**Kick-off: balance assessment and training platform**

Rehabilitation clinics need one machine to test and train the balance of patients after a stroke, an injury or a fall. We will build a round standing plate with handrails, a harness lift above it, a touch screen, a loose step, an adjustable arm that keeps a clip-on trunk sensor at hand, and a separate seat for patients who can't stand.

Plate and seat tilt 15° forwards, backwards and sideways as the patient moves. The therapist sets how firmly they resist, and can lock them level for static tests. Both measure how the weight is spread.

- Patients: up to 150 kg and 2.0 m. Allow 1,500 N anywhere on plate, deck, step or seat, 500 N sideways on plate or deck, and 300 N sideways on a handrail.
- Standing surface at most 300 mm above the floor; no single rise above 160 mm.
- No gap of 4 mm or more at the plate's moving rim, at any tilt.
- Harness travel at least 800 mm. The lifting line holds ten times the patient's weight.
- If power fails, the plate locks and staff can still lower the patient.
- Seat face from 440 mm or lower to 520 mm or higher.
- Standing station within 1.3 x 1.7 m, step apart and arm parked, under a 3.1 m ceiling. Whole machine 300 kg.
- 230 V, 450 W, IEC C14 inlet; 32 inch monitor with VESA 100 mount. Medical electrical safety to IEC 60601-1.

It works indoors all day and is wiped with disinfectant. We expect 150 a year. It is a mid-priced product: cost matters, but after patient safety.

We have our own sheet-metal, tube, machining, welding, coating and assembly shops. Regular suppliers cover castings, forgings, mouldings, formed and spun parts, printing, gears, springs, heat treatment, rubber, foam and electronics.

# The design

## What a patient at the edge does
The hardest case for the plate is not a patient in the middle but one on the rim. At 280 mm from the centre, 1.5 kN gives 1.5 x 0.28 = 420 N m, and the locked plate must hold it. The harness case is a fall: the drive has to limit the rope's pull, or every piece from drum to base must be sized for an unknown shock.

## The patient moves the plate, not a motor
A powered plate could also resist, but 420 N m at 30° a second (0.52 rad/s) is about 220 W for each axis. Two axes would use up the 450 W supply, and a fault could throw the patient. So the plate is passive. It stands on a universal joint, and opposite hydraulic rams share their oil through a throttle. A small stepper turns each throttle spool to set the resistance. A normally closed solenoid valve in each circuit blocks the oil, so the plate locks when power fails.

## Getting the rams under a low plate
Cylinders with rod ends, 200 mm from the pivot, would see only 2.1 kN, but need 2 x 200 x sin 15° = 104 mm of stroke. Even with the plate at the full 300 mm, that leaves some 68 mm under the lowered carrier for piston, gland and two eyes with their brackets. My plain rams already need 35 mm beyond their stroke without eyes, and the other 33 mm is too short for two.

I use four upright 25 mm rams at 130 mm. They only push, through crowned caps on hardened pads under the carrier. With the plate level, the force is 420 / 0.13 = 3.2 kN. It is worst with the patient on the raised edge of a fully tilted plate, where the centring springs' 150 N m adds to the patient's 380 and the contact moves in to 118 mm: 530 / 0.118 = 4.5 kN, or about 90 bar on 491 mm², in rams rated for 160 bar. Full tilt uses −37 to +33 mm of a stroke of −41 to +34, so a rubber-faced stop ring ends the tilt before a ram bottoms.

A spring of 13.3 N/mm round each ram keeps cap and pad together; on the rising side it still has 4 mm of compression. The springs level the empty plate with about 10 N m a degree. They don't hold up a patient, who must do the balancing.

The pivot lies 194 mm above the floor. Carrier, load cells, disc and tread bring the standing surface to 258 mm.

## Weighing on a tilting plate
Four 200 kg beam cells sit between carrier and disc, so they weigh only the patient and the disc with its tread and apron. With the patient on the rim over one cell, that cell takes 375 + 1,500 x 0.28 / 0.43 = 1,350 N. The disc floats on rubber washers and shoulder screws, so that it doesn't strain the cells sideways.

## A rim that takes no finger
A gaiter would close the gap, but it would pull on the disc that is being weighed. Instead a spherical apron of radius 286 mm under the disc moves inside a fixed well of radius 288 mm, both centred on the pivot. The faces slide past each other 2 mm apart. The disc's edge is turned to the apron's sphere, and the apron is bent to a tight 2 mm below it: a straight edge would open the gap by another 1.2 mm at the seam. The well's rim lies flat on the deck, so it forms no funnel.

## One mast beside the screen
A portal over the plate would bend less, but puts a post on each side, where the therapist works. I use one column behind the deck, 322 mm to the right, with a boom that slants 900 mm to a point over the plate. The screen stays central on its own arm.

Mast and boom are one bent S355 tube, 80 x 80 x 5. A friction hub in the drum slips at 130 N m, which is 2.6 kN on the rope. The weakest section is at the knee, where the sheave's slot and pin holes leave about 21 cm³: 2.6 kN x 0.84 m / 21 cm³ gives about 105 MPa. The column below is a 4 mm folded channel that also carries winch and electrics.

The patient needs 1,500 N x 0.05 m = 75 N m at the drum. The worm gearmotor gives 100 N m at 6 rpm, or 31 mm/s, and has a spring-applied brake. The 5 mm rope holds 17 kN.

## A seat that sinks low and tilts
The seat uses the same universal joint, on a bought three-section lifting column of 2,000 N with 190 mm of travel. Plain springs would give one firmness. Four air bellows, each shut off by its own valve, let the therapist choose it. Two index pins lock the seat level.

## Decks, rails and covers at 150 a year
This volume doesn't pay for large moulds or press tools. Frame, plates and column are sawn, laser cut, folded and welded. Joint parts are turned and milled, with the journals case-hardened where needles run. Apron, well and seat drum are spun; the base skirt, seat shroud and harness bar's cover are vacuum formed, which asks for 3° of draft and round shoulders.

The deck is 10 mm aluminium on nine posts. Taken as a strip between posts, it sees about 50 MPa under 1,500 N. The posts are 18 mm bar: 500 N sideways gives 500 / 9 x 153 / 573 = 15 MPa.

The handrails are 30 x 3 tube, joined at the column's end by a bow. If one 25 mm rear post took the whole 300 N, it would see 300 x 972 / 1,022 = 285 MPa, under S355's 355.

## Leads, hoses and building order
The rope runs inside the mast and the screen's lead inside its arm. Two flexible leads reach the plate beside the pivot: the supply with its data lines, and the lead of the fixed angle sensor. Four hoses lie low under the apron. Valves and filling couplings sit behind a hatch in the rear skirt.

The frame comes first, then rams, valves, pivot and disc, then column, winch and mast. Deck and skirt go over the frame in one piece. The well is lowered over the disc, centred with 2 mm shims and clamped by its ring. It comes out the same way, without removing the disc.

## Check against the brief
- **Tilt of 15°, locking:** met for plate and seat; stops end the tilt at 15°, the locked rams see 90 of 160 bar, and a seat pin gets 1,500 x 0.222 / 0.13 = 2.6 kN, or about 220 MPa of bending in hardened steel. The range of resistance, and how level the springs leave the empty plate, are to be tested.
- **Measuring the weight's spread:** to be tested for accuracy.
- **Patient of 150 kg on plate, deck and step:** met by calculation; rams at 90 of 160 bar, deck at about 50 MPa, step at 18 MPa, where 5052-H32 yields at 130 or more.
- **Seat, 1,500 N anywhere:** missed beyond about 180 mm from the centre, where a load cell reaches its 200 kg. At a front corner, 296 mm out, the load is 444 N m, and the lifting column is rated for 300. It must give way to one rated for that corner with the seat tilted, perhaps at some cost in height. One 200 kg cell there would get 2.8 kN, so the seat needs larger cells too.
- **Patient of 2.0 m:** met; the raised harness bar clears the head by about 128 mm, though its karabiners hang down beside the head.
- **500 N on plate or deck, 300 N on a handrail:** met by calculation for deck and handrail. On the plate it is to be tested, since the load cells take it sideways.
- **Heights:** met; surface at 258 mm, rises of 140, 100 and 18 mm.
- **Rim gap under 4 mm:** met by calculation only while the disc stays centred. I expect ±1.2 mm of scatter. A straight disc edge in a well of 288.5 mm would leave 3.7 mm as the seam passes the mouth, so up to 4.9 mm. The turned edge and the well of 288 mm leave 2 mm level, of which 2 − 1.2 = 0.8 mm is sure to run free. The gap is widest at full tilt, where the disc's upper edge dips 2.5° below the pivot's height and the well's wall runs straight: 288 − 286 x cos 2.5° = 2.3 mm, or 3.5 mm with the scatter. At the seam it is no wider. But the disc has 1 mm of play round its shoulder screws, which would make 4.5 mm on one side and could let the apron rub on the other: the washers' grip must be worked out for 500 N sideways, or the screw holes narrowed. Each machine is gauged all round.
- **Harness:** met; 900 mm of travel, and a rope of 11 times the load.
- **Power failure:** met; valves close, and a held switch lowers the patient from a battery. All 900 mm take 29 s at 4 A, or 0.03 Ah of its 2.2.
- **Seat height:** met, 392 to 582 mm.
- **Station size:** met; 1,145 x 1,464 mm and about 2.74 m high. The arm, swung out, reaches past the deck.
- **Mass of 300 kg:** missed. My estimate is 342 kg, still to be weighed. Steel in column and base is the price of one mast. Will the buyer accept 42 kg more, plus what a stronger lifting column adds?
- **450 W:** met by calculation. With a peak of 13 A for the winch motor, the total would be 13 + 2.3 + 3 + 0.3 + 0.2 = 18.8 A, or 451 W. The drive therefore limits the motor to 10 A. That makes 15.8 A x 24 V = 380 W, which leaves 70 W for the supply's losses, and still gives 100 N m for the 75 needed; a loaded start is to be tested. Winch and seat never run together.
- **C14 and VESA 100:** met; a C14 inlet module, and screen holes 100 mm apart.
- **Trunk sensor at hand:** met; its arm parks it about 1 m above the floor, by the right handrail.
- **IEC 60601-1, wiping with disinfectant:** to be tested.
- **Use all day:** not shown. A centring spring sees about 590 MPa at full tilt; its fatigue life must be worked out, and the ram seals' life tested.
- **Cost:** not costed; parts and shop hours must be priced before release.

One more weak spot is the seat's air. Filled to the pump's full 2.5 bar, a shut-off bellows would come to an estimated 9.3 bar on a diagonal tilt, against valves rated for 10. The controller therefore stops the pump at 2 bar, which gives 3 x 10.3 / 3.5 − 1 = 7.8 bar and makes the firmest setting about 14% softer. Each bellows also has a relief valve on the manifold, set to 9 bar, which stays shut in use. The pressure on a diagonal tilt still needs a test.

The model below doesn't have the stronger lifting column or the larger seat cells yet. They hold up its release, and so do the disc's play and the buyer's answer on mass.

design.py (build123d, millimetres) builds the pieces and their assembly, and ends with product, the parts list, where each made piece names the folder of its shop programs. Its other words: bodies: what moves as one, the first standing still; joins: how the copies of a body hold; joints: a tree, each at 0 in the pose drawn; holds_by: the pair that keeps a setting, or hand, or load; stops: copies that meet at the end of a range; couples: gears, screws, belts and cables; followers: pushed along until they touch; springs: their two ends; cables: drawn only; order: each copy with the way it comes from, and how far; show: about six seconds of the product at work; along: threaded on before the wire is fixed; slings: cloth or cord fast to two bodies; bends: pressed aside as the other moves; seat: steadied by a rider; in_place: wound, tied or threaded where it sits; carries: the load of its use; yearly: how many are made in a year; spec: the ratings, loads, sizes and flows of such a product; turn: leaves its place by turning; drives: what moves each axis; tools: tool points with their payload; unit: two parts of one bought reducer or screw; tolerances: datums, sizes and fits that matter, by piece. Part 1 of 5:

FILE: design.py
"""Balance assessment and training station: standing plate, harness lift, sensor arm, step and seated unit."""

import math
from collections import namedtuple

from build123d import *


UP, DOWN, RIGHT, LEFT, BACK, FRONT = (0, 0, 1), (0, 0, -1), (1, 0, 0), (-1, 0, 0), (0, 1, 0), (0, -1, 0)
FOOTED, HUNG = (Align.CENTER, Align.CENTER, Align.MIN), (Align.CENTER, Align.CENTER, Align.MAX)
CUT, SIDES = Mode.SUBTRACT, (-1, 1)
PITCH = {3: 0.5, 4: 0.7, 5: 0.8, 6: 1.0, 8: 1.25, 10: 1.5, 12: 1.75, 16: 2.0}  # ISO metric coarse
CLEAR = {3: 3.4, 4: 4.5, 5: 5.5, 6: 6.6, 8: 9.0, 10: 11.0, 12: 13.5}  # ISO 273 medium
SINK = 2.24  # ISO 10642 head over thread diameter
LEAD_IN, RELIEF_W, RELIEF_DEEP = 0.5, 2, 0.3


def sin(angle):
    return math.sin(math.radians(angle))


def cos(angle):
    return math.cos(math.radians(angle))


def tan(angle):
    return math.tan(math.radians(angle))


def circle_of(radius, count, start=0):
    return [(radius * cos(start + 360 * k / count), radius * sin(start + 360 * k / count)) for k in range(count)]


def corners(x, y):
    return [(i * x, j * y) for i in SIDES for j in SIDES]


def mirrored(*points):
    return [(side * x, y) for x, y in points for side in SIDES]


def level(points, z):
    return [(x, y, z) for x, y in points]


def spot(place, x=0, y=0, z=0):
    return tuple((place * Pos(x, y, z)).position)


def facing(point, way):
    return Plane(point, z_dir=way).location


# A pattern of equal holes. depth: the wall that a through hole passes, or the useful depth of a blind one.
Holes = namedtuple("Holes", "points along d depth blind tap pitch sink ream", defaults=(False, 0, 0, 0, False))


def drilled(d, points, depth, along=DOWN, blind=False, ream=False):
    return Holes(points, along, d, depth, blind, ream=ream)


def tapped(m, points, depth, along=DOWN, blind=False, pitch=None):
    pitch = pitch or PITCH[m]
    return Holes(points, along, round(m - pitch + 0.01, 1), depth, blind, m, pitch)


def countersunk(m, points, depth, along=DOWN):
    return Holes(points, along, CLEAR[m], depth, sink=SINK * m)


def full_depth(holes):
    return holes.depth + (3 * holes.pitch if holes.blind else 0)


def drill(*patterns):
    """Cuts hole patterns into the part that is being built."""
    for holes in patterns:
        with Locations(*[facing(point, holes.along) for point in holes.points]):
            if holes.tap:
                Cylinder(holes.tap / 2, holes.depth, align=FOOTED, mode=CUT)
            if holes.blind or not holes.tap:
                Cylinder(holes.d / 2, full_depth(holes), align=FOOTED, mode=CUT)
            if holes.sink:
                Cone(holes.sink / 2, holes.d / 2, (holes.sink - holes.d) / 2, align=FOOTED, mode=CUT)
            if holes.blind:
                with Locations((0, 0, full_depth(holes))):
                    Cone(holes.d / 2, 0, 0.3 * holes.d, align=FOOTED, mode=CUT)


def heads(place, holes, grip=0):
    """Where the screws of a pattern stand, with grip between their heads and the holes' mouths."""
    return [place * facing(point, -Vector(holes.along)) * Pos(0, 0, grip) for point in holes.points]


# ---- Base frame, welded from 60 x 40 x 3 tube
TUBE_H, TUBE_W, TUBE_WALL, TUBE_R = 60, 40, 3, 4
FRAME_Z = 14
FRAME_TOP = FRAME_Z + TUBE_H
RAIL_X = 395  # frame rails and the handrails above them
FRAME_FRONT, LEFT_END, RIGHT_END = -440, 690, 925
CROSS_Y, BED_TUBE_Y, REAR_TUBE_Y, SPUR_X = 400, 260, 650, 250
CROSS_LENGTH = 2 * RAIL_X - TUBE_W
SPUR_START = CROSS_Y + TUBE_W / 2
REAR_LENGTH = RAIL_X + SPUR_X - TUBE_W
SPUR_WALL, SPUR_R, TIE_LENGTH = 5, 8, RAIL_X - SPUR_X - TUBE_W  # the spur carries the column, and is tied to the right rail
BED, BED_T, BED_Z = 2 * BED_TUBE_Y - TUBE_H, 10, FRAME_Z + TUBE_R
BED_TOP = BED_Z + BED_T
LUG_L, LUG_W, LUG_T, LUG_HOLE, LUG_Z, FOOT_YS = 50, 60, 16, 25, 30, (-340, 150, 640)
LUG_HOLES = tapped(16, [(LUG_HOLE, 0, LUG_T)], LUG_T)
FOOT_D, FOOT_H, FOOT_STEM, FOOT_KEY, FOOT_KEY_HOLE = 60, 12, 50, 8, 12  # set with a hexagon key through the deck
FEET = mirrored(*[(RAIL_X + TUBE_W / 2 + LUG_HOLE, y) for y in FOOT_YS])

# ---- Deck, ring and base skirt
DECK_TOP, DECK_T, MAT_T = 237, 10, 3
DECK_Z = DECK_TOP - DECK_T
DECK_FRONT, DECK_REAR, DECK_NARROW, DECK_WIDE = -460, 725, 511, 564
DECK_JOG, DECK_FRONT_R, DECK_REAR_R, DECK_JOG_R = (40, 115), 130, 80, 40
DECK_POSTS = [*mirrored((RAIL_X, -CROSS_Y), (RAIL_X, 30), (RAIL_X, REAR_TUBE_Y)), (0, -CROSS_Y), (0, CROSS_Y), (0, REAR_TUBE_Y)]
DECK_POST_D, DECK_POST_H = 18, DECK_Z - FRAME_TOP
DECK_POST_HOLES = tapped(8, [(0, 0, DECK_POST_H)], 18, blind=True)
RING_IN, RING_OUT, RING_T = 332, 355, 4  # radii
DECK_OPENING = 298  # radius; the deck bears the well's rim where it can be trodden on
RING_SCREWS = circle_of(343, 6)
RING_HOLES = countersunk(4, level(RING_SCREWS, RING_T), RING_T)
SKIRT_W, SKIRT_FRONT, SKIRT_REAR, SKIRT_Z = 1145, -530, 735, 10
SKIRT_H, SKIRT_WALL, SKIRT_FRONT_R, SKIRT_REAR_R, SKIRT_EDGE = DECK_Z - SKIRT_Z, 3.6, 190, 100, 24
DRAFT = 3
SKIRT_OPENING = (910, -425, 675, 30)  # width, front, rear, corner radius
SKIRT_SCREWS = mirrored((480, 170), (480, 560))
LEDGE_T, LEDGE_INSET, LEDGE_END, LEDGE_GAP, LEDGE_PLAY = 8, 35, DECK_JOG[1], 1, 2  # two plates bear the skirt's top where it can be trodden on
LEDGE_SCREWS = [(40, -447), (195, -447), (350, -447), (497, -300), (497, -135), (497, 30)]
HATCH_W, HATCH_H, HATCH_X, HATCH_T, HATCH_LAP = 350, 114, -195, 3, 20  # in the rear wall, behind the valves
HATCH_COVER, HATCH_SCREWS = (HATCH_W + 2 * HATCH_LAP, HATCH_H + HATCH_LAP, 10), corners((HATCH_W + HATCH_LAP) / 2, 45)
INSERT_D, INSERT_L, INSERT_FLANGE_D, INSERT_FLANGE = 6, 3, 10, 2  # the hatch's screws draw flanged inserts against the wall's inside
HATCH_PLACE = Plane((HATCH_X, SKIRT_REAR, 0), x_dir=LEFT, z_dir=(0, cos(DRAFT), sin(DRAFT))).location * Pos(0, HATCH_COVER[1] / 2)
NOTCH_YS, NOTCH_W, NOTCH_H = (-55, 520), 132, 53  # in the lower edge, to reach the frame by
SKIRT_GATE_W, SKIRT_GATE_H = 200, 68  # where the frame passes to the column
DECK_SCREW_HOLES = countersunk(8, level(DECK_POSTS, DECK_T), DECK_T)
DECK_RING_HOLES = tapped(4, level(RING_SCREWS, DECK_T), DECK_T)
DECK_SKIRT_HOLES = tapped(5, level(SKIRT_SCREWS, 0), DECK_T, UP)
DECK_LEDGE_HOLES = tapped(6, level(mirrored(*LEDGE_SCREWS), 0), DECK_T, UP)

# ---- Universal joint, the same under plate and seat
TILT = 15
YOKE_L, YOKE_W, YOKE_T, YOKE_DROP = 176, 42, 12, 40
CHEEK_IN, CHEEK_OUT, CHEEK_TOP, CHEEK_CHAMFER = 33, 53, 21, 8
YOKE_SCREWS = corners(76, 11)
NEEDLE_ID, NEEDLE_OD, NEEDLE_W = 20, 26, 16  # HK2016
YOKE_BORE = NEEDLE_OD - 0.04
THRUST_OD, THRUST_T, END_PLAY = 32, 1.5, 0.2
CROSS_HALF, CROSS_H, CROSS_CHAMFER, CROSS_BORE = CHEEK_IN - THRUST_T - END_PLAY, 36, 8, 16
JOURNAL_D, JOURNAL_L, SHANK_D, SHANK_L = NEEDLE_ID - 0.03, 20.5, CROSS_BORE - 0.02, 18
JOURNAL_SCREW_R = 24
JOURNAL_HOLES = [drilled(CLEAR[6], [(0, 0, JOURNAL_L)], JOURNAL_L, blind=True), tapped(6, [(0, 0, -SHANK_L)], SHANK_L, UP)]
MAGNET_HUB_D, MAGNET_HUB_H, MAGNET_POCKET, MAGNET_SUNK = 12, 6, 12.1, 5.5  # the hub keeps the encoder's magnet 3 clear of the steel
ANGLE_SENSOR_T, ANGLE_SENSOR_PITCH = 6, 34
YOKE_HOLES = drilled(CLEAR[8], level(YOKE_SCREWS, YOKE_T - YOKE_DROP), YOKE_T)
YOKE_SENSOR_HOLES = tapped(3, [(CHEEK_OUT, side * ANGLE_SENSOR_PITCH / 2, 0) for side in SIDES], 8, LEFT, blind=True)
CARRIER_T = 12
CARRIER_RISE = YOKE_DROP - YOKE_T - CARRIER_T  # pivot to the carrier's underside
WINDOW, WINDOW_ARMS = (170, 112, 12), (68, 62)  # length, width, corner radius; under the seat it is a cross with arms so wide
CARRIER_YOKE_HOLES = tapped(8, [(y, x, CARRIER_T) for x, y in YOKE_SCREWS], CARRIER_T)

# ---- Load cells (origin under the load point) and boards
CELL_L, CELL_W, CELL_H, CELL_FOOT_H, CELL_FOOT_L, CELL_NOSE, CELL_SCREWS = 110, 25, 24, 14, 45, 12.5, (-86, -64)
CELL_AIR, OVERLOAD_GAP, CELL_SCREW_HOLE = 2, 0.4, 8.2
CELL_WASHER_D, CELL_WASHER_T, CELL_TOP = 24, 2, CELL_H - 1.7  # the plate floats on rubber washers, so that it strains no cell sideways
FLOAT_D, FLOAT_L, FLOAT_HEAD_D, FLOAT_HEAD, FLOAT_THREAD, FLOAT_HOLE, FLOAT_RECESS_D = 10, 6, 16, 3, 12, 12, 19  # its shoulder screws
FLOAT_FLOOR = CELL_TOP + FLOAT_L - CELL_H
BOARD_T, BOARD_SPACER, BOARD_CORNER = 1.6, 5, 4
SENSOR_BOARD, SENSOR_BOARD_SCREWS = (96, 60), corners(43, 25)
CONTROL_BOARD, CONTROL_BOARD_SCREWS = (110, 130), corners(50, 60)
SENSOR_BUS_PLUG, CELL_PLUGS, ANGLE_PLUGS, PLUG_TOP = (40, 0), [(x, 22) for x in (27, 9, -9, -27)], mirrored((10, -22)), 14
CONTROL_PLUGS = {
    "supply": (-10, -56), "contactor": (15, -56), "throttle 1": (40, -39), "throttle 2": (40, -26), "lock 1": (42, -8), "lock 2": (42, 8), "plate": (40, 24),
    "brake": (-46, -10), "seat": (-47, 18), "bus": (-25, 55), "slack rope": (0, 55),
}


def carrier_holes(cells, board):
    return [
        CARRIER_YOKE_HOLES,
        tapped(8, [spot(cell, x, 0, CARRIER_T) for cell in cells for x in CELL_SCREWS], CARRIER_T),
        tapped(8, [spot(cell, 0, 0, CARRIER_T) for cell in cells], CARRIER_T),
        tapped(3, [spot(board, x, y, CARRIER_T) for x, y in SENSOR_BOARD_SCREWS], CARRIER_T),
    ]


def float_holes(cells, t):
    return drilled(FLOAT_HOLE, [spot(cell, z=t) for cell in cells], t)


# ---- Standing plate
DISC_D, DISC_T, DISC_Z, TREAD_T, TREAD_D = 564, 10, 246, 2, 552  # the disc's blank, before its edge is turned to the apron's sphere
RAYS, RAY_FROM, TICKS, TICK_FROM, TICK_TO, MARK_W, MARK_DEEP = 12, 20, 36, 250, 268, 1, 0.3  # foot placement scale
CARRIER_D, CARRIER_Z = 470, DISC_Z - CELL_H - CARRIER_T
PIVOT_Z = CARRIER_Z - CARRIER_RISE
CELLS = [Rot(0, 0, 45 + 90 * k) * Pos(215, 0) for k in range(4)]
BOARD_PLACE = Pos(150, 0) * Rot(0, 0, 90)
SPUN_T, SPUN_R = 1.5, 4
APRON_R, APRON_HOLE, APRON_DROP, APRON_BEND = 286, 250, 55, 2  # a sphere about the pivot, below the deck; its tight bend keeps the seam under the disc shallow
APRON_SCREWS = circle_of(263, 6)
WELL_GAP, WELL_DROP = 2, 18  # the well's wall follows the apron at a gap that no finger enters, down past the tilted disc
WELL_R, WELL_FOOT, WELL_LIP, WELL_Z = APRON_R + WELL_GAP, 293, 288, 151.5
WELL_RIM = 350
WELL_HOLE = 8
DISC_CELL_HOLES = float_holes(CELLS, DISC_T)
DISC_APRON_HOLES = tapped(5, level(APRON_SCREWS, 0), DISC_T, UP)
APRON_HOLES = drilled(CLEAR[5], level(APRON_SCREWS, -SPUN_T), SPUN_T, UP)
WELL_H = DECK_TOP + SPUN_T - WELL_Z
WELL_HOLES = drilled(WELL_HOLE, level(RING_SCREWS, WELL_H), SPUN_T)

# ---- Pedestal, rams, springs and stop ring
BOX, BOX_WALL, BOX_R = 80, 5, 8
PLATE_T = 12
PEDESTAL_PLATE, PEDESTAL_TOP = (184, 100, 10), PIVOT_Z - YOKE_DROP
PEDESTAL_H = PEDESTAL_TOP - PLATE_T - BED_TOP
PEDESTAL_HOLES = tapped(8, level(YOKE_SCREWS, PLATE_T), PLATE_T)
RAM_R, RAM_RANGE, RAM_D, RAM_BARREL, RAM_FOOT, RAM_FLANGE, RAM_SCREWS = 130, (-41, 34), 25, 42, (64, 100, 3), 24, (-40, 40)  # the stop ring ends the tilt before a ram bottoms
RAMS = [Rot(0, 0, 90 * k) * Pos(RAM_R, 0) for k in range(4)]
PORT_D, PORT_PITCH = 13.16, 1.337  # G1/4
RAM_PORT = drilled(PORT_D, [(20, RAM_FOOT[1] / 2, RAM_FLANGE / 2)], 12, FRONT)
PAD_D, PAD_T, PAD_SEAT, PAD_SHANK = 48, CARRIER_RISE, 12, 8  # the pads' faces lie in the pivot's plane, where their friction has no lever
PAD_SHANK_D = PAD_SEAT + 0.03
CAP_CROWN, CAP_D, CAP_T, CAP_SPIGOT_D, CAP_SPIGOT, CAP_STUD, CAP_STUD_L = 60, 62, 11, 48, 4, 10, 14
CAP_RELIEF_D, CAP_RELIEF = 7.8, 3
PLUNGER_TOP = PIVOT_Z - CAP_T - CAP_SPIGOT
RAM_H = PLUNGER_TOP + RAM_RANGE[0] - BED_TOP
SPRING_WIRE, SPRING_COILS, SPRING_FREE, SPRING_Z = 6.5, 8, 168, BED_TOP + RAM_FLANGE  # 13.3 N/mm; with the crowns they level the plate with 10 N m a degree
SPRING_FITTED = PIVOT_Z - CAP_T - SPRING_Z
CARRIER_HOLES = [*carrier_holes(CELLS, BOARD_PLACE), drilled(PAD_SEAT, [spot(ram) for ram in RAMS], CARRIER_T, UP, ream=True)]
STOP_IN, STOP_OUT, STOP_T, STOP_PAD_T, STOP_POST_D = 175, 215, 12, 4, 20
STOP_POSTS = circle_of((STOP_IN + STOP_OUT) / 2, 4, 45)
STOP_TOP = round(PIVOT_Z + CARRIER_RISE / cos(TILT) - STOP_OUT * tan(TILT), 1)
STOP_Z = STOP_TOP - STOP_PAD_T - STOP_T
STOP_POST_H = STOP_Z - BED_TOP
STOP_POST_HOLES = tapped(8, [(0, 0, STOP_POST_H)], 18, blind=True)
STOP_HOLES = countersunk(8, level(STOP_POSTS, STOP_T), STOP_T)
BED_HOLES = tapped(8, [spot(ram, 0, y, BED_T) for ram in RAMS for y in RAM_SCREWS], BED_T)

# ---- Valve block
# Each circuit runs from one ram along the inner gallery, through throttle spool and lock cartridge, and back along the outer gallery to the opposite ram.
# A shuttle across the two galleries keeps the unloaded ram open to an accumulator, which takes up the oil's swelling and makes up for seepage.
TRAY, TRAY_T = (160, REAR_TUBE_Y - CROSS_Y + 20, 8), 6
TRAY_PLACE = Pos(HATCH_X, (REAR_TUBE_Y + CROSS_Y) / 2, FRAME_TOP)
BLOCK, BLOCK_Y = (152, 130, 48), 35
BLOCK_PLACE = TRAY_PLACE * Pos(0, BLOCK_Y, TRAY_T)
CIRCUITS, RETURNS, GALLERY_D, GALLERY_Z, SHUTTLE_Y, SPOOL_Y, LOCK_Y = (-28, 28), (-54, 54), 6, 18, -33, 17, 38
GALLERIES, ACCUMULATORS = sorted(CIRCUITS + RETURNS), [((a + b) / 2, SHUTTLE_Y) for a, b in zip(CIRCUITS, RETURNS)]
CAVITY_D, CAVITY_DEEP = 12, 52
BLOCK_SCREWS, MOTOR_POSTS, MOTOR_POST_H = [(0, -55), (0, 55)], mirrored((66, SPOOL_Y - 14), (66, SPOOL_Y + 14)), 30
STEPPER, STEPPER_L, STEPPER_SHAFT, STEPPER_SHAFT_L, STEPPER_FLAT, STEPPER_PILOT, STEPPER_SCREWS = 42, 58, 5, 20, 2, 22, corners(15.5, 15.5)  # NEMA 17
SPOOL_BORE, SPOOL_LEAD_IN, SPOOL_L, SPOOL_STUB, SPOOL_LIFT = 10, 1, BLOCK[2] - 0.5, 9, 0.5
SPOOL_D, SPOOL_STUB_D, SPOOL_EYE = SPOOL_BORE - 0.03, STEPPER_SHAFT - 0.02, GALLERY_Z - BLOCK[2]
SEAL_GROOVE_D, SEAL_GROOVE_W, SEAL_ZS = 7.6, 2, (SPOOL_EYE - 13, SPOOL_EYE + 20)  # for O-rings 7 x 1.5; each enters by its own end of the bore, and neither passes the gallery
COUPLING_D, COUPLING_L, COUPLING_HUB = 16, 20, 8.5
MOTOR_PLATE, MOTOR_PLATE_T = (BLOCK[0], 46, 4), 3
MOTOR_PLATE_Z = BLOCK[2] + MOTOR_POST_H
SPOOL_HOLE = drilled(3, [(0, -SPOOL_BORE / 2, SPOOL_EYE)], SPOOL_BORE, BACK)
SPOOL_BORES = drilled(SPOOL_BORE, [(x, SPOOL_Y, BLOCK[2]) for x in CIRCUITS], BLOCK[2], ream=True)
BLOCK_SCREW_HOLES = drilled(CLEAR[6], level(BLOCK_SCREWS, BLOCK[2]), BLOCK[2])
BLOCK_POST_HOLES = tapped(4, level(MOTOR_POSTS, BLOCK[2]), 9, blind=True)
FILL_THREAD, FILL_PITCH = 10, 1  # each circuit is evacuated, flushed and filled to 2 bar through its two test couplings
# Each face's ports, and the drillings that go on from them
BLOCK_TOP_HOLES = [
    tapped(PORT_D, level(ACCUMULATORS, BLOCK[2]), 13, DOWN, True, PORT_PITCH),
    drilled(4, level(ACCUMULATORS, BLOCK[2]), BLOCK[2] - GALLERY_Z, blind=True),
]
BLOCK_FRONT_HOLES, BLOCK_REAR_HOLES = [
    [
        tapped(thread, [(x, end * BLOCK[1] / 2, GALLERY_Z) for x in GALLERIES], depth, (0, -end, 0), True, pitch),
        drilled(GALLERY_D, [(x, end * BLOCK[1] / 2, GALLERY_Z) for x in GALLERIES], BLOCK[1] / 2 + 1, (0, -end, 0), True),
    ]
    for end, thread, depth, pitch in ((-1, PORT_D, 13, PORT_PITCH), (1, FILL_THREAD, 10, FILL_PITCH))
]
BLOCK_SIDE_HOLES = [
    [
        tapped(16, [(side * BLOCK[0] / 2, y, GALLERY_Z) for y in (SHUTTLE_Y, LOCK_Y)], 13.5, (-side, 0, 0), True, 1.5),
        drilled(CAVITY_D, [(side * BLOCK[0] / 2, y, GALLERY_Z) for y in (SHUTTLE_Y, LOCK_Y)], CAVITY_DEEP, (-side, 0, 0), True, True),
    ]
    for side in SIDES
]
TRAY_HOLES = tapped(6, [(x, BLOCK_Y + y, TRAY_T) for x, y in BLOCK_SCREWS], TRAY_T)

# ---- Handrails
RAIL_D, RAIL_WALL, RAIL_Z, RAIL_BEND, RAIL_KINK, RAIL_LEAN = 30, 3, 1228, 250, 64, 30
LEG_Y, POST_Y, RAIL_END_Y, POST_D = -325, 175, 205, 25
GRIP_D, GRIP_Z, GRIP_END_Y = 37, 677, 186
BOW_TURN_Y, BOW_Y, BOW_BEND = 355, 475, 60
RAIL_H = RAIL_Z - FRAME_TOP
RAIL_SLANT = RAIL_KINK + RAIL_BEND * (tan(RAIL_LEAN / 2) + tan(45 - RAIL_LEAN / 2))
RAIL_PATH = [(0, 0), (0, RAIL_H - RAIL_SLANT * cos(RAIL_LEAN)), (RAIL_SLANT * sin(RAIL_LEAN), RAIL_H), (RAIL_END_Y - LEG_Y, RAIL_H)]
GRIP_PATH = [(0, GRIP_Z - FRAME_TOP), *RAIL_PATH[1:3], (GRIP_END_Y - LEG_Y, RAIL_H)]
BOW_HALF = [(RAIL_X, 0), (RAIL_X, BOW_TURN_Y - RAIL_END_Y), (RAIL_X - BOW_Y + BOW_TURN_Y, BOW_Y - RAIL_END_Y)]
BOW_PATH = [*[(-x, y) for x, y in BOW_HALF], *BOW_HALF[::-1]]
POST_H = RAIL_H - 7  # to the horns of its cope
LEG_SOCKET, POST_SOCKET, SOCKET_H = (40, RAIL_D), (35, POST_D), 182  # outside and bore of the raw tube, below the deck
SOCKET_PLAY, SOCKET_SLIT, SOCKET_SLIT_L = 0.3, 4, 70  # a clamp collar draws the slit mouth shut
RAIL_COLLAR_WALL, RAIL_COLLAR_H, RAIL_COLLAR_SLIT = 11, 15, 2


def socket_bore(socket):
    return Holes([(0, 0, SOCKET_H)], DOWN, socket[1] + SOCKET_PLAY, SOCKET_H, sink=socket[1] + SOCKET_PLAY + 4 * LEAD_IN)


# ---- Column; its own x and y are measured from the mast
REACH, SLEW = 900, 21
COLUMN_X, COLUMN_Y = REACH * sin(SLEW), REACH * cos(SLEW)
COLUMN = Pos(COLUMN_X, COLUMN_Y)
HOUSING_W, HOUSING_D, HOUSING_R, HOUSING_T, HOUSING_Z, HOUSING_TOP, SEAM = 320, 188, 30, 1.5, 10, 1205, 0.5
CORE_T, CORE_BEND, CORE_HALF, CORE_Y = 4, 5, HOUSING_W / 2 - HOUSING_T - 0.2, 62
FLANGE_T = 16
CORE_Z, CORE_TOP = FRAME_TOP + 2 * FLANGE_T, 1155
WEB_Y = CORE_T - CORE_Y  # the web's inner face
MAST_Z = CORE_TOP + 2 * FLANGE_T
COLUMN_PLATE, ROPE_WINDOW, LEAD_WINDOW = (316, 176, 27), 70, 27
COLUMN_SCREWS = mirrored((125, 62), (125, -30), (28, 70))
COLUMN_PLATE_HOLES = tapped(12, level(COLUMN_SCREWS, FLANGE_T), FLANGE_T)
COLLAR_H, COLLAR_TOP, COLLAR_WALL, COLLAR_GAP = 80, (264, 134, 22), 3, 1.5
SPACER_H, COLLAR_SPACER_H = 70, HOUSING_TOP + COLLAR_H - COLLAR_WALL - MAST_Z  # hexagon spacers under seat shroud and collar
COLLAR_SCREWS = corners(80, 46)
COLUMN_FLANGE_HOLES = [tapped(5, level(COLLAR_SCREWS, FLANGE_T), FLANGE_T), drilled(CLEAR[12], COLUMN_PLATE_HOLES.points, FLANGE_T)]
HOUSING_SCREW_Y, HOUSING_SCREW_ZS, HOUSING_HOLE = 30, (135, 640, 1125), 5
CORE_SIDE_HOLES = [
    tapped(4, [(side * CORE_HALF, end * HOUSING_SCREW_Y, z) for end in SIDES for z in HOUSING_SCREW_ZS], CORE_T, (-side, 0, 0))
    for side in SIDES
]
PORT_Y, STOP_BUTTON_Z, LOWERING_Z, HANDSET_SOCKET_Z, INLET_Z, SEAT_SOCKET_Z = 20, 1090, 1010, 930, 290, 190  # on the right side, behind the seam
STOP_BUTTON_HOLE, INLET_CUTOUT, SEAT_SOCKET_HOLE = 22.5, (28, 48), 18  # 22 mm pilot device, IEC C14 module, M16 socket
INLET_PITCH, SEAT_SOCKET_PITCH = 60, 28
BUTTON_ZS, SOCKET_ZS = (STOP_BUTTON_Z, LOWERING_Z), (SEAT_SOCKET_Z, HANDSET_SOCKET_Z)
HANDSET, HANDSET_Y, HANDSET_Z = (54, 170, 14), 32, 780  # it hangs on the housing by its magnet
HOUSING_PORTS = [*[(z, 16, 32) for z in BUTTON_ZS], (INLET_Z, 18, 72), *[(z, 14, 40) for z in SOCKET_ZS]]  # height, half width and length of each notch
HOUSING_GATE_W, HOUSING_GATE_TOP = SKIRT_GATE_W, SKIRT_Z + SKIRT_GATE_H
VENT, VENT_STEP, VENT_ROWS, VENT_ZS = (160, 5), 14, 5, (200, 1060)  # in the rear housing
CORE_PORT_HOLES = tapped(3, [(CORE_HALF, PORT_Y, z + side * pitch / 2) for z, pitch in ((INLET_Z, INLET_PITCH), *[(z, SEAT_SOCKET_PITCH) for z in SOCKET_ZS]) for side in SIDES], CORE_T, LEFT)

# ---- Electrics on the core's web, screwed on from behind: centre x and z, size, screw pattern
Unit = namedtuple("Unit", "x z size screws")
SUPPLY = Unit(-88, 630, (105, 218, 41), corners(40, 115))
FUSES = Unit(-80, 770, (60, 24, 36), mirrored((36, 0)))
COMPUTER = Unit(80, 990, (120, 130, 45), corners(45, 71))
DRIVE = Unit(80, 845, (100, 80, 32), mirrored((56, 0)))
CONTACTOR = Unit(-95, 250, (45, 70, 62), [(0, -41), (0, 41)])
BATTERY = Unit(-102, 1040, (80, 130, 45), corners(28, 71))
SLACK_SWITCH = Unit(-30, 1010, (20, 50, 19), mirrored((16, -15)))
SLACK_PIVOT, SLACK_LEVER, SLACK_ROLLER, SLACK_SWING = (0, 16), (-20, 46), 9, (-15, 50)  # its roller rides on the rope, which wanders from -6 to 13 degrees; it switches at 30
UNITS = [SUPPLY, FUSES, COMPUTER, DRIVE, CONTACTOR, BATTERY, SLACK_SWITCH]
EAR_T, EAR_RIM = 3, 5
CONTROL_X, CONTROL_Z, EARTH_X, EARTH_Z = -85, 860, 110, 260
BOND_X, BOND_Z, HOUSING_STUD_X, STUD_D, STUD_L = 60, 150, 105, 5, 12  # a second stud bonds the two housings


def on_web(x, z):
    return Plane((x, WEB_Y, z), x_dir=LEFT, z_dir=BACK).location


CORE_UNIT_HOLES = tapped(4, [spot(on_web(unit.x, unit.z), x, y) for unit in UNITS for x, y in unit.screws], CORE_T, FRONT)
CORE_BOARD_HOLES = tapped(3, [spot(on_web(CONTROL_X, CONTROL_Z), x, y) for x, y in CONTROL_BOARD_SCREWS], CORE_T, FRONT)
CORE_EARTH_HOLES = tapped(5, [(EARTH_X, -CORE_Y, EARTH_Z), (BOND_X, -CORE_Y, BOND_Z)], CORE_T, BACK)

# ---- Winch; the drum's own z runs along x
ROPE_D, ROPE_UP, ROPE_DOWN, ROPE_TURNS = 5, 300, 600, 5.5  # 3.6 turns stay on the drum with all paid out
DRUM_PITCH_D, DRUM_FLANGE_D, DRUM_L, DRUM_FLANGE, WINCH_SHAFT = 100, 120, 70, 12, 20
DRUM_D = DRUM_PITCH_D - ROPE_D
DRUM_WEB, DRUM_BORE, DRUM_HOLLOW = 10, 44, 72  # its web is gripped between the linings of a slip hub, which yields at 2.6 kN on the rope and so cushions a fall
SLIP_D, SLIP_FLANGE, SLIP_BOSS_D, SLIP_HALF, SLIP_THREAD, SLIP_NUT = 70, 11, 44, 28, 36, 21
WINCH_X, WINCH_Y, WINCH_Z = 5, 16, 420
WINCH = COLUMN * Plane((WINCH_X, WINCH_Y, WINCH_Z), x_dir=BACK, z_dir=RIGHT).location
KEY_W, KEY_L, KEY_SUNK, KEYWAY_TO = 6, 50, 3.5, 12.8  # DIN 6885
WINCH_T, WINCH_BEND, WINCH_H, WINCH_FOOT, WINCH_NOSE, WINCH_CORNER, WINCH_HOLE = 8, 12, 130, 70, 56, 10, 30.2
WINCH_INSIDE, WINCH_RISE = DRUM_L / 2 + 2, WINCH_Y - WEB_Y
GEARBOX, GEARBOX_L, GEARBOX_SCREWS, OUTBOARD_SCREWS, OUTBOARD_T = 100, 72, corners(40, 40), [(0, -35.5), (0, 35.5)], 8
WINCH_FACE_HOLES = tapped(8, level(GEARBOX_SCREWS + OUTBOARD_SCREWS, WINCH_T), WINCH_T)
WINCH_FOOT_HOLES = tapped(8, [(-WINCH_RISE, side * 48, 48) for side in SIDES], WINCH_T, RIGHT)
WINCH_CHEEKS = [WINCH * Rot(turn, 0, 0) * Pos(0, 0, WINCH_INSIDE) for turn in (0, 180)]
CORE_WINCH_HOLES = drilled(CLEAR[8], [spot(COLUMN.inverse() * cheek, x - CORE_T, y, z) for cheek in WINCH_CHEEKS for x, y, z in WINCH_FOOT_HOLES.points], CORE_T, BACK)
ANCHOR_Z = DRUM_L / 2 - DRUM_FLANGE - ROPE_D / 2  # the rope's end goes through the flange beside its first turn; the screw on it is reached from behind
DRUM_HOLES = [
    drilled(ROPE_D + 0.5, [(DRUM_PITCH_D / 2 + 0.5, 0, DRUM_L / 2)], DRUM_FLANGE),
    tapped(6, [(DRUM_FLANGE_D / 2, 0, (DRUM_L - DRUM_FLANGE) / 2)], (DRUM_FLANGE_D - DRUM_PITCH_D) / 2, LEFT, blind=True),
]

# ---- Mast and boom, one bent tube; its own x points at the disc
KNEE_Z, BOOM_RISE, MAST_BEND = 2400, 16, 240
MAST = COLUMN * Pos(0, 0, MAST_Z) * Rot(0, 0, -90 - SLEW)
SHEAVE_PITCH_R, SHEAVE_R, SHEAVE_W, SHEAVE_GROOVE, SHEAVE_OFFSET = 45, 48, 24, 6, 19
BEARING_ID, BEARING_OD, BEARING_W, BEARING_RING = 17, 35, 10, 22.8  # two 6003 in each sheave
SHEAVE_SEAT, SHEAVE_EYE = BEARING_OD - 0.012, 31
KNEE_H, KNEE_HALF = KNEE_Z - MAST_Z, (90 - BOOM_RISE) / 2
KNEE_OFFSET = 15.5  # the tube's outer wall stands so near the knee sheave's rim that a slack rope can't leave the groove
KNEE_PIN = (SHEAVE_PITCH_R + KNEE_OFFSET, KNEE_H - (SHEAVE_PITCH_R + KNEE_OFFSET) * tan(KNEE_HALF))
KNEE_CENTRE = (MAST_BEND, KNEE_H - MAST_BEND * tan(KNEE_HALF))
TIP_PIN = (REACH - SHEAVE_PITCH_R, KNEE_H + (REACH - SHEAVE_PITCH_R) * tan(BOOM_RISE) - SHEAVE_OFFSET / cos(BOOM_RISE))
TIP = Pos(TIP_PIN[0], 0, TIP_PIN[1]) * Rot(0, -BOOM_RISE, 0)
BOOM_PAST, HEAD_SCREW = 20, (-8, 32)
MAST_PATH = [(0, 0), (0, KNEE_H), spot(TIP, BOOM_PAST, 0, SHEAVE_OFFSET)[::2]]
SLOT_W, SLOT_CUTTER, SLOT_PAST, KNEE_SLOT, TIP_SLOT = 28, 80, 3, (-13, 20), (-35, 25)
SLOT_REACH = BOX / 2 - BOX_WALL - SLOT_PAST + SLOT_CUTTER / 2  # tube's centre line to the cutter's
KNEE_SLOT_PATH = [(KNEE_CENTRE[0] - (MAST_BEND - SLOT_REACH) * cos(KNEE_HALF + a), KNEE_CENTRE[1] + (MAST_BEND - SLOT_REACH) * sin(KNEE_HALF + a)) for a in (KNEE_SLOT[0], 0, KNEE_SLOT[1])]
TIP_SLOT_PATH = [spot(TIP, along, 0, SHEAVE_OFFSET - SLOT_REACH)[::2] for along in TIP_SLOT]
BUSH_HOLE, BUSH_FLANGE_D, BUSH_FLANGE, BUSH_SPAN = 22, 28, 2, BOX + 1.4  # the bushes butt on the inner rings, and their flanges clear the widest coated tube
BUSH_D, BUSH_BORE, BUSH_L = BUSH_HOLE - 0.1, BEARING_ID + 0.05, (BUSH_SPAN - SHEAVE_W) / 2
PIN_D, PIN_HEAD_D, PIN_HEAD, PIN_GRIP, PIN_GROOVE_D, PIN_GROOVE_W, PIN_TAIL = BEARING_ID - 0.02, 23, 3, BUSH_SPAN + 2 * BUSH_FLANGE + 0.4, 12, 1.35, 4  # DIN 6799 12
MAST_PIN_HOLES = drilled(BUSH_HOLE, [(x, -BOX / 2, z) for x, z in (KNEE_PIN, TIP_PIN)], BOX, BACK)
MAST_VENT = drilled(6.5, [(0, -BOX / 2, 40)], BOX, BACK)  # to hang and drain it by
MAST_HEAD_HOLES = [drilled(4.5, [spot(TIP, HEAD_SCREW[0], side * BOX / 2, HEAD_SCREW[1])], BOX_WALL, (0, -side, 0)) for side in SIDES]
KEEPER_FROM, KEEPER_GAP, KEEPER_W, KEEPER_H = 22, 1.5, 4, 6  # the bow that keeps the rope on the tip sheave
TIP_CAP, TIP_CAP_T, TIP_CAP_LEAN, TIP_CAP_AT, NECK_R, NECK_WALL = (52, 61), 10, 24, (5, 89), 31, 3.5
TIP_CAP_PLACE = Pos(TIP_CAP_AT[0], 0, TIP_CAP_AT[1]) * Rot(0, TIP_CAP_LEAN + BOOM_RISE, 0)

# ---- Screen and its arm
USB_AT, USB_PLUG, USB_DEPTH = (-280, -130), (12, 4.5), 9  # USB type A port in the back of the screen
SCREEN, SCREEN_T, SCREEN_BEZEL, SCREEN_BACK, SCREEN_Z = (716, 422), 30, 11, (400, 260, 50), 1692
SCREEN_ARM_D, SCREEN_ARM_WALL, SCREEN_ARM_X, SCREEN_ARM_KNEE, SCREEN_ARM_RISE, SCREEN_ARM_BEND = 32, 2.5, -102, 1405, 27, 64
SCREEN_PLATE, SCREEN_PLATE_T, VESA = 130, 4, corners(50, 50)  # VESA 100
SCREEN_ARM_RUN = COLUMN_X + SCREEN_ARM_X
SCREEN_ARM_PATH = [
    (0, 0), (0, SCREEN_ARM_KNEE - MAST_Z),
    (-SCREEN_ARM_RUN, SCREEN_ARM_KNEE - MAST_Z + SCREEN_ARM_RUN * tan(SCREEN_ARM_RISE)),
    (-SCREEN_ARM_RUN, SCREEN_Z + SCREEN_PLATE / 2 - MAST_Z),
]
SCREEN_PLACE = Pos(0, COLUMN_Y - SCREEN_ARM_D / 2, SCREEN_Z) * Rot(90, 0, 0)

# ---- Harness bar; its own z = 0 is the channel's top
HARNESS_Z = 2122
BAR_L, BAR_HALF, BAR_H, BAR_T, BAR_BEND = 460, 68, 32, 5, 5
BAR_COVER, BAR_COVER_H, BAR_COVER_WALL, BAR_COVER_EDGE = (510, 210, 40), 38, 2.4, 12
BAR_COVER_SCREWS = mirrored((120, 0))
CLIP_X, CLIP_SCREW_Z, SLING_W, SLING_T, SLING_DROP = 200, -21, 26, 5, 86
CLIP_WIRE, CLIP_BEND, CLIP_PATH = 8, 10, [(-15, 0), (17, 0), (19, -100), (-37, -86)]
SWIVEL_D, SWIVEL_H, SWIVEL_STUD = 28, 98, 30
SPREADER_D, SPREADER_T = 100, 6  # under the web, round the swivel's stud
BAR_COVER_HOLES = tapped(5, level(BAR_COVER_SCREWS, 0), BAR_T)
BAR_CLIP_HOLES = [drilled(CLEAR[6], [(end * CLIP_X, side * BAR_HALF, CLIP_SCREW_Z) for end in SIDES], BAR_T, (0, -side, 0)) for side in SIDES]

# ---- Sensor arm: three lap joints with friction washers and stop pins
ARM_X, ARM_Y, ARM_Z, ARM_W = 421, 690, 796, 40
LINK_L, LINK_W, LINK_T, LINK_RISE, ROD_DIP = 325, 32, 16, 28, 15
BRACKET_H, SHOULDER_DROP, FRICTION_T, PIVOT_HOLE = 30, 28, 2, 8.2
STOP_PIN_D, STOP_PIN_L, STOP_PIN_R, STOP_PIN_SUNK, ARC_W, ARC_DEEP = 6, 24, 14.5, 16, 6.2, 7  # two to a joint, captive between hole and track
KNOB_BEARING_D, KNOB_BEARING_T, KNOB_RACE_T, CLAMP_STUD, SWING_STUD = 21, 4, 1, 35, 50  # a thrust bearing under each knob keeps the joint from turning it
ARM_PAD, ARM_PAD_T, BRACKET_SCREWS = (80, 80, 6), 8, mirrored((11, 0))  # the pad spreads the arm's load into the core
SWING_RANGE, LIFT_RANGE, NOD_RANGE = (0, 45), (-25, 45), (-25, 25)
BRACKET_TOP = ARM_Z - SHOULDER_DROP - FRICTION_T
BRACKET_L = COLUMN_Y - CORE_Y - ARM_PAD_T - ARM_Y
BRACKET_SCREW_HOLES = tapped(6, [(x, BRACKET_L, -BRACKET_H / 2) for x, _ in BRACKET_SCREWS], 16, FRONT, blind=True)
CORE_ARM_HOLES = drilled(CLEAR[6], [(ARM_X - COLUMN_X + x, WEB_Y, BRACKET_TOP + z) for x, y, z in BRACKET_SCREW_HOLES.points], CORE_T, FRONT)
ARM_PAD_HOLES = drilled(CLEAR[6] + 0.4, level(BRACKET_SCREWS, ARM_PAD_T), ARM_PAD_T)
BRACKET_PLACE = Pos(ARM_X, ARM_Y, BRACKET_TOP)
SHOULDER_PLACE = Plane((ARM_X + ARM_W / 2, ARM_Y, ARM_Z), x_dir=FRONT, z_dir=LEFT).location
LINK_PLACE = SHOULDER_PLACE * Rot(0, 0, LINK_RISE) * Pos(0, 0, -FRICTION_T - LINK_T)
HUB_T, HUB_L, HUB_H, ROD_RISE, ROD_D, ROD_REAR, ROD_FRONT = 26, 64, 30, 55, 12, 165, 185
HUB_PLACE = LINK_PLACE * Pos(LINK_L, 0, -FRICTION_T - HUB_T) * Rot(0, 0, -LINK_RISE - ROD_DIP)
ROD_PLACE = HUB_PLACE * Pos(0, ROD_RISE, HUB_T / 2) * Rot(0, 90, 0)
ROD_BORE = ROD_D + 0.1
SHOULDER_FACE_HOLES = [tapped(8, [(0, 0, 0)], 16, UP, blind=True), drilled(STOP_PIN_D, level(mirrored((STOP_PIN_R, 0)), 0), STOP_PIN_SUNK + 1, UP, True, True)]
SHOULDER_FOOT_HOLES = [
    tapped(8, [(0, -SHOULDER_DROP, ARM_W / 2)], 16, BACK, blind=True),
    drilled(STOP_PIN_D, level(mirrored((STOP_PIN_R, -SHOULDER_DROP)), ARM_W / 2), STOP_PIN_SUNK + 1, BACK, True, True),
]
HUB_FACE_HOLES = [tapped(8, [(0, 0, HUB_T)], 16, blind=True), drilled(STOP_PIN_D, level(mirrored((STOP_PIN_R, 0)), HUB_T), STOP_PIN_SUNK + 1, DOWN, True, True)]
HUB_ROD_HOLES = [drilled(ROD_BORE, [(HUB_L / 2, ROD_RISE, HUB_T / 2)], HUB_L, LEFT), tapped(6, [(0, ROD_RISE, HUB_T)], HUB_T / 2)]
ROD_KNOB_D, ROD_KNOB_L, ROD_KNOB_STUD = 28, 44, 10
MARKER_D, MARKER_L, MARKER_AT, KNOB_D, KNOB_L, SLEEVE_EDGE = 26, 14, (62, 96), 34, 46, 2
DOCK, DOCK_NOSE, DOCK_TOP, TRUNK_SENSOR = (22, 29, 114), 26, 14, (12, 18, 70)
DOCK_DEEP, MAGNET_D, MAGNET_H, TRUNK_CLIP = 7, 6, 3, 3  # the sensor stands out of its pocket for the fingers
DOCK_POCKET = Pos(DOCK_DEEP - DOCK[0] / 2, 0, DOCK_TOP - DOCK[2] + 8 + TRUNK_SENSOR[2] / 2) * Rot(0, 90, 0)  # the middle of its floor


def rod_screw_hole(d, length):
    return tapped(5, [(d / 2, 0, length / 2)], d / 2, LEFT)


# ---- Step
STEP, STEP_CORNER, STEP_SCOOP, STEP_SCOOP_R, STEP_T, STEP_TOP = (580, 335), 55, 50, 420, 15, 137
STEP_PLACE, STEP_HALVES = Pos(-42, -718), (262, 140)
STEP_LEGS, STEP_LEG_D, STEP_FOOT = corners(*STEP_HALVES), 28, (60, 8)  # the feet reach past the tread's edges, so that no step on it tips it
STEP_LEG_H = STEP_TOP - STEP_T - STEP_FOOT[1]
STEP_HOLES = countersunk(10, level(STEP_LEGS, STEP_T), STEP_T)
STEP_LEG_HOLES = [tapped(10, [(0, 0, STEP_LEG_H)], 20, blind=True), tapped(10, [(0, 0, 0)], 20, UP, blind=True)]
STEP_RAIL_D, STEP_RAIL_WALL, STEP_RAIL_Z, STEP_RAIL_HORN = 20, 2, 104, 10  # the horns of a cope end so far from the leg's axis

# ---- Seated unit; its own x and y are measured from the lifting column
SEAT = Pos(1140, -110)
FLOOR_HALF, FLOOR_REAR, FLOOR_SIDE, FLOOR_FRONT, FLOOR_REAR_R, FLOOR_FRONT_R, FLOOR_T, FLOOR_Z = 300, 345, -405, -482, 60, 80, 8, 3
FLOOR_TOP = FLOOR_Z + FLOOR_T
FLOOR_PADS = [*mirrored((240, 290), (240, -385), (240, -50)), (0, 0)]
LIFT_DS, LIFT_TOP, LIFT_STROKE, LIFT_FLANGE, LIFT_HEAD = (60, 50, 42), 248, 190, 12, (60, 15)  # three tubes, each of which keeps 130 in the next at full height
LIFT_SCREWS, LIFT_TOP_SCREWS, LIFT_WAY = corners(50, 50), corners(16, 16), 15
BACK_POST, BACK_POST_WALL, BACK_POST_Y, BACK_POST_TOP = 50, 4, 308, 790
POST_FOOT, POST_FOOT_Y, POST_FOOT_SCREWS = (116, 76, 6), 298, corners(44, 24)
POST_FOOT_HOLES = drilled(CLEAR[8], level(POST_FOOT_SCREWS, PLATE_T), PLATE_T)
BACK_POST_Z = FLOOR_TOP + PLATE_T
SHROUD_R, SHROUD_HALF, SHROUD_REAR, SHROUD_WAIST, SHROUD_CORNER, SHROUD_EDGE, SHROUD_WALL = 124, 90, FLOOR_REAR, 80, 25, 12, 2.6
SHROUD_POSTS = [(0, -85), *mirrored((55, 190))]
SHROUD_GAP, GLAND_X, GLAND_Z, GLAND_HOLE, GLAND_WALL = 0.3, -48, 42, 17, 2.75  # for a gland M16 in the rear wall, as thick as it forms there
TERMINALS, TERMINALS_AT, TERMINAL_SCREWS = (76, 20, 24), Pos(-50, 122) * Rot(0, 0, 90), mirrored((44, 0))

SHROUD_H = SPACER_H + SHROUD_WALL - SHROUD_GAP
BOOT, BOOT_Y, BOOT_H, BOOT_WALL = (150, 84, 12), 294, 44, 3
PUMP, PUMP_Y, PUMP_SCREWS = (50, 60, 40), 200, mirrored((33, 0))
HANDLE_X, HANDLE_Y, HANDLE_PITCH, HANDLE_H, HANDLE_D = 256, 114, 110, 38, 18
SEAT_RAIL_D, SEAT_RAIL_WALL, SEAT_RAIL_Z, SEAT_RAIL_BEND, SEAT_RAIL_X = 28, 3, 632, 56, 282
RAIL_TAB, RAIL_TAB_T, RAIL_TAB_SCREWS = (38, 80, 6), 8, [(0, -29), (0, 29)]
RAIL_TAB_HOLES = tapped(8, level(RAIL_TAB_SCREWS, RAIL_TAB_T), RAIL_TAB_T)
SEAT_RAIL_HALF = [(SEAT_RAIL_X, -362), (SEAT_RAIL_X, 56), (155, BACK_POST_Y + (BACK_POST + SEAT_RAIL_D) / 2 + RAIL_TAB_T)]
SEAT_RAIL_PATH = [*[(-x, y) for x, y in SEAT_RAIL_HALF], *SEAT_RAIL_HALF[::-1]]
SEAT_POST_D, SEAT_POSTS = 20, mirrored((SEAT_RAIL_X, -315))
SEAT_POST_H = SEAT_RAIL_Z - FLOOR_TOP
SEAT_POST_HOLE = tapped(10, [(0, 0, 0)], 20, UP, blind=True)
SEAT_RAIL_HOLES = drilled(SEAT_POST_D + 0.2, level(SEAT_POSTS, -SEAT_RAIL_D / 2), SEAT_RAIL_D / 2 - 3, UP)
BACKREST, BACKREST_T, BACKREST_EDGE, BACKREST_Z, BACKREST_PLATE, BACKREST_PLATE_T = (172, 396, 66), 30, 14, 632, (146, 370, 53), 6  # it stays 27 clear of the tilted seat
BACKREST_SCREWS = [(0, -125), (0, 125)]
BACKREST_HOLES = tapped(6, level(BACKREST_SCREWS, 0), BACKREST_PLATE_T, UP)
BACKREST_PLACE = SEAT * Pos(0, BACK_POST_Y - BACK_POST / 2, BACKREST_Z) * Rot(90, 0, 0)
BOOT_Z = FLOOR_TOP + SPACER_H + SHROUD_WALL
BACK_POST_HOLES = [
    drilled(CLEAR[6], [(0, -BACK_POST / 2, BACKREST_Z + z - BACK_POST_Z) for x, z in BACKREST_SCREWS], BACK_POST_WALL, BACK),
    drilled(CLEAR[8], [(0, BACK_POST / 2, SEAT_RAIL_Z + z - BACK_POST_Z) for x, z in RAIL_TAB_SCREWS], BACK_POST_WALL, FRONT),
    tapped(4, [(0, BACK_POST / 2, BOOT_Z + BOOT_H / 2 - BACK_POST_Z)], BACK_POST_WALL, FRONT),
    drilled(12, [(0, BACK_POST / 2, BACKREST_Z + z - BACK_POST_Z) for x, z in BACKREST_SCREWS], BACK_POST_WALL, FRONT),  # for screw and key
    drilled(16, [(0, -BACK_POST / 2, SEAT_RAIL_Z + z - BACK_POST_Z) for x, z in RAIL_TAB_SCREWS], BACK_POST_WALL, BACK),  # for screw and key
]
FLOOR_LIFT_HOLES = tapped(8, level(LIFT_SCREWS, FLOOR_T), FLOOR_T)
FLOOR_POST_HOLES = tapped(8, [(x, POST_FOOT_Y + y, FLOOR_T) for x, y in POST_FOOT_SCREWS], FLOOR_T)
FLOOR_SHROUD_HOLES = tapped(5, level(SHROUD_POSTS, FLOOR_T), FLOOR_T)
FLOOR_PUMP_HOLES = tapped(4, [(x, PUMP_Y + y, FLOOR_T) for x, y in PUMP_SCREWS], FLOOR_T)
FLOOR_TERMINAL_HOLES = tapped(4, [spot(TERMINALS_AT, x, y, FLOOR_T) for x, y in TERMINAL_SCREWS], FLOOR_T)
FLOOR_RAIL_HOLES = countersunk(10, level(SEAT_POSTS, 0), FLOOR_T, UP)
FLOOR_HANDLE_HOLES = countersunk(8, [(HANDLE_X, HANDLE_Y + side * HANDLE_PITCH / 2, 0) for side in SIDES], FLOOR_T, UP)
FLOOR_HOLES = [FLOOR_LIFT_HOLES, FLOOR_POST_HOLES, FLOOR_SHROUD_HOLES, FLOOR_PUMP_HOLES, FLOOR_TERMINAL_HOLES, FLOOR_RAIL_HOLES, FLOOR_HANDLE_HOLES]
SEAT_HALF, SEAT_REAR, SEAT_FRONT, SEAT_CORNER, SEAT_T, SEAT_Z, SEAT_PAD_T = 222, 215, -212, 26, 8, 372, 10
SEAT_DISC_D, SEAT_DISC_T, SEAT_RAYS, SEAT_RAY, SEAT_RAY_W, SEAT_RAY_DEEP, SEAT_BUTTON_D = 376, 12, 16, (40, 172), 12, 3, 36
SEAT_CARRIER_D, SEAT_CARRIER_Z = 326, SEAT_Z - CELL_H - CARRIER_T
SEAT_PIVOT_Z = SEAT_CARRIER_Z - CARRIER_RISE
SEAT_CELLS = [Rot(0, 0, 120 * k) * Pos(CELL_L / 2 - CELL_NOSE, 120) for k in range(3)]
SEAT_BOARD_PLACE, INCLINOMETER_PLACE, INCLINOMETER_SCREWS = Pos(0, -122), Rot(0, 0, -60) * Pos(0, 128), mirrored((24, 0))
# Two index pins under the carrier, at its right and behind, lock the seat level. Each drops into a level slot, and so holds one axis and leaves the other its whole range
LOCKS, LOCK_DROP, LOCK_PIN_D, LOCK_STROKE, LOCK_NOSE = [Rot(0, 0, 90 * k) for k in range(2)], 30.5, 10, 12, 140
LOCK_ARM, LOCK_ARM_X, LOCK_ARM_H, LOCK_ARM_SCREWS = (16, 36), 152, 60, [(0, -10), (0, 10)]
LOCK_ARM_HOLES = [tapped(8, level(LOCK_ARM_SCREWS, LOCK_ARM_H), 16, blind=True), tapped(16, [(LOCK_ARM[0] / 2, 0, LOCK_ARM_H - CARRIER_RISE - LOCK_DROP)], LOCK_ARM[0], LEFT, pitch=1.5)]
CATCH, CATCH_X, CATCH_H, CATCH_SLOT, CATCH_SLOT_DEEP, CATCH_SCREWS = (28, 42), 121, 2 * (YOKE_DROP - LOCK_DROP), (28, LOCK_PIN_D + 0.1), 9, [(-7, -14), (-7, 14)]
CATCH_HOLES = drilled(CLEAR[6], level(CATCH_SCREWS, CATCH_H), CATCH_H)
CATCH_RECESS_D, CATCH_RECESS = 11, 6.5
SEAT_INCLINOMETER_HOLES = tapped(3, [spot(INCLINOMETER_PLACE, x, y, CARRIER_T) for x, y in INCLINOMETER_SCREWS], CARRIER_T)
SEAT_LOCK_HOLES = drilled(CLEAR[8], [spot(lock, LOCK_ARM_X + x, y, CARRIER_T) for lock in LOCKS for x, y in LOCK_ARM_SCREWS], CARRIER_T)
SEAT_CARRIER_HOLES = [*carrier_holes(SEAT_CELLS, SEAT_BOARD_PLACE), SEAT_INCLINOMETER_HOLES, SEAT_LOCK_HOLES]
RING_PLATE_D, RING_PLATE_T, RING_PLATE_TOP, RING_PLATE_WAY = 262, 12, SEAT_PIVOT_Z - YOKE_DROP, (0, -66, 22)  # the drum's lip passes it 25 clear
RING_PLATE_Z = RING_PLATE_TOP - RING_PLATE_T
# Four air bellows, each shut off by a valve of its own, centre the free seat as firmly as they are pumped up, to 2 bar at most
BELLOWS, BELLOWS_D, BELLOWS_END_D, BELLOWS_END, BELLOWS_H = circle_of(98, 4, 45), 76, 56, 7, SEAT_CARRIER_Z - RING_PLATE_TOP
MANIFOLD, MANIFOLD_Y, MANIFOLD_SCREWS = (44, 28, 16), -106, mirrored((16, 0))
RELIEF_HOLES = drilled(5, [(x, -MANIFOLD[1] / 2, MANIFOLD[2] / 2) for x in (-15, -5, 5, 15)], 6, BACK)  # one for each bellows, behind its valve
BUFFER_R, BUFFER_D, BUFFER_SPREAD = 120, 20, 17  # a pair on each side
BUFFERS = [(BUFFER_R * cos(a), BUFFER_R * sin(a)) for a in [90 * k + side * BUFFER_SPREAD for k in range(4) for side in SIDES]]
BUFFER_H = round(YOKE_DROP + CARRIER_RISE / cos(TILT) - (BUFFER_R * cos(BUFFER_SPREAD) + BUFFER_D / 2) * tan(TILT), 1)
RING_LIFT_HOLES = countersunk(8, level(LIFT_TOP_SCREWS, RING_PLATE_T), RING_PLATE_T)
RING_BUFFER_HOLES = tapped(6, level(BUFFERS, RING_PLATE_T), RING_PLATE_T)
RING_CATCH_HOLES = tapped(6, [spot(lock, CATCH_X + x, y, RING_PLATE_T) for lock in LOCKS for x, y in CATCH_SCREWS], RING_PLATE_T)
RING_MANIFOLD_HOLES = tapped(3, [(x, MANIFOLD_Y + y, RING_PLATE_T) for x, y in MANIFOLD_SCREWS], RING_PLATE_T)
RING_PLATE_HOLES = [RING_LIFT_HOLES, tapped(8, level(YOKE_SCREWS + BELLOWS, RING_PLATE_T), RING_PLATE_T), RING_BUFFER_HOLES, RING_CATCH_HOLES, RING_MANIFOLD_HOLES]
TUB_LIP, TUB_FOOT, TUB_TOP, TUB_RIM, TUB_H, TUB_SCREWS = 158, 168, 172, 190, SEAT_Z - RING_PLATE_Z - SPUN_T, circle_of(182, 4, 45)  # the white drum under the seat
TUB_HOLES = drilled(CLEAR[5], level(TUB_SCREWS, TUB_H), SPUN_T)
TUB_LOCK_HOLES = [drilled(26, [spot(lock, TUB_TOP, 0, TUB_H + SEAT_PIVOT_Z - LOCK_DROP - SEAT_Z)], 6, spot(lock, -1)) for lock in LOCKS]  # clear of the pins
GAITER_IN, GAITER_OUT, GAITER_T = 84, TUB_FOOT - SPUN_R, 1  # closes the drum's underside
SEAT_CELL_HOLES = float_holes(SEAT_CELLS, SEAT_T)
SEAT_TUB_HOLES = tapped(5, level(TUB_SCREWS, 0), SEAT_T, UP)
SEAT_BUTTON_HOLE = tapped(5, [(0, 0, SEAT_T)], SEAT_T)
SEAT_YOKE_HOLES = drilled(16, level(YOKE_SCREWS, SEAT_T), SEAT_T)  # for the lower yoke's screws and their key
SEAT_BUTTON_H, SEAT_BUTTON_HEAD, SEAT_BUTTON_SHANK, SEAT_BUTTON_LIFT = SEAT_DISC_T, 3.3, 24, 0.3  # its head clamps the disc
SEAT_DISC_HOLE, SEAT_DISC_RECESS, SEAT_PAD_HOLE = SEAT_BUTTON_SHANK + 0.4, (SEAT_BUTTON_D + 0.6, SEAT_BUTTON_HEAD - SEAT_BUTTON_LIFT), SEAT_DISC_D + 2
BUTTON_HOLE = countersunk(5, [(0, 0, SEAT_BUTTON_H)], SEAT_BUTTON_H)


# ======== Shapes that several pieces share

def box_section(w, h, wall, r):
    with BuildSketch() as section:
        RectangleRounded(w, h, r)
        RectangleRounded(w - 2 * wall, h - 2 * wall, r - wall, mode=CUT)
    return section.sketch


def ring_section(outer, inner):
    with BuildSketch() as section:
        Circle(outer / 2)
        if inner:
            Circle(inner / 2, mode=CUT)
    return section.sketch


def oblong(w, h, r):
    with BuildSketch() as section:
        RectangleRounded(w, h, r)
    return section.sketch
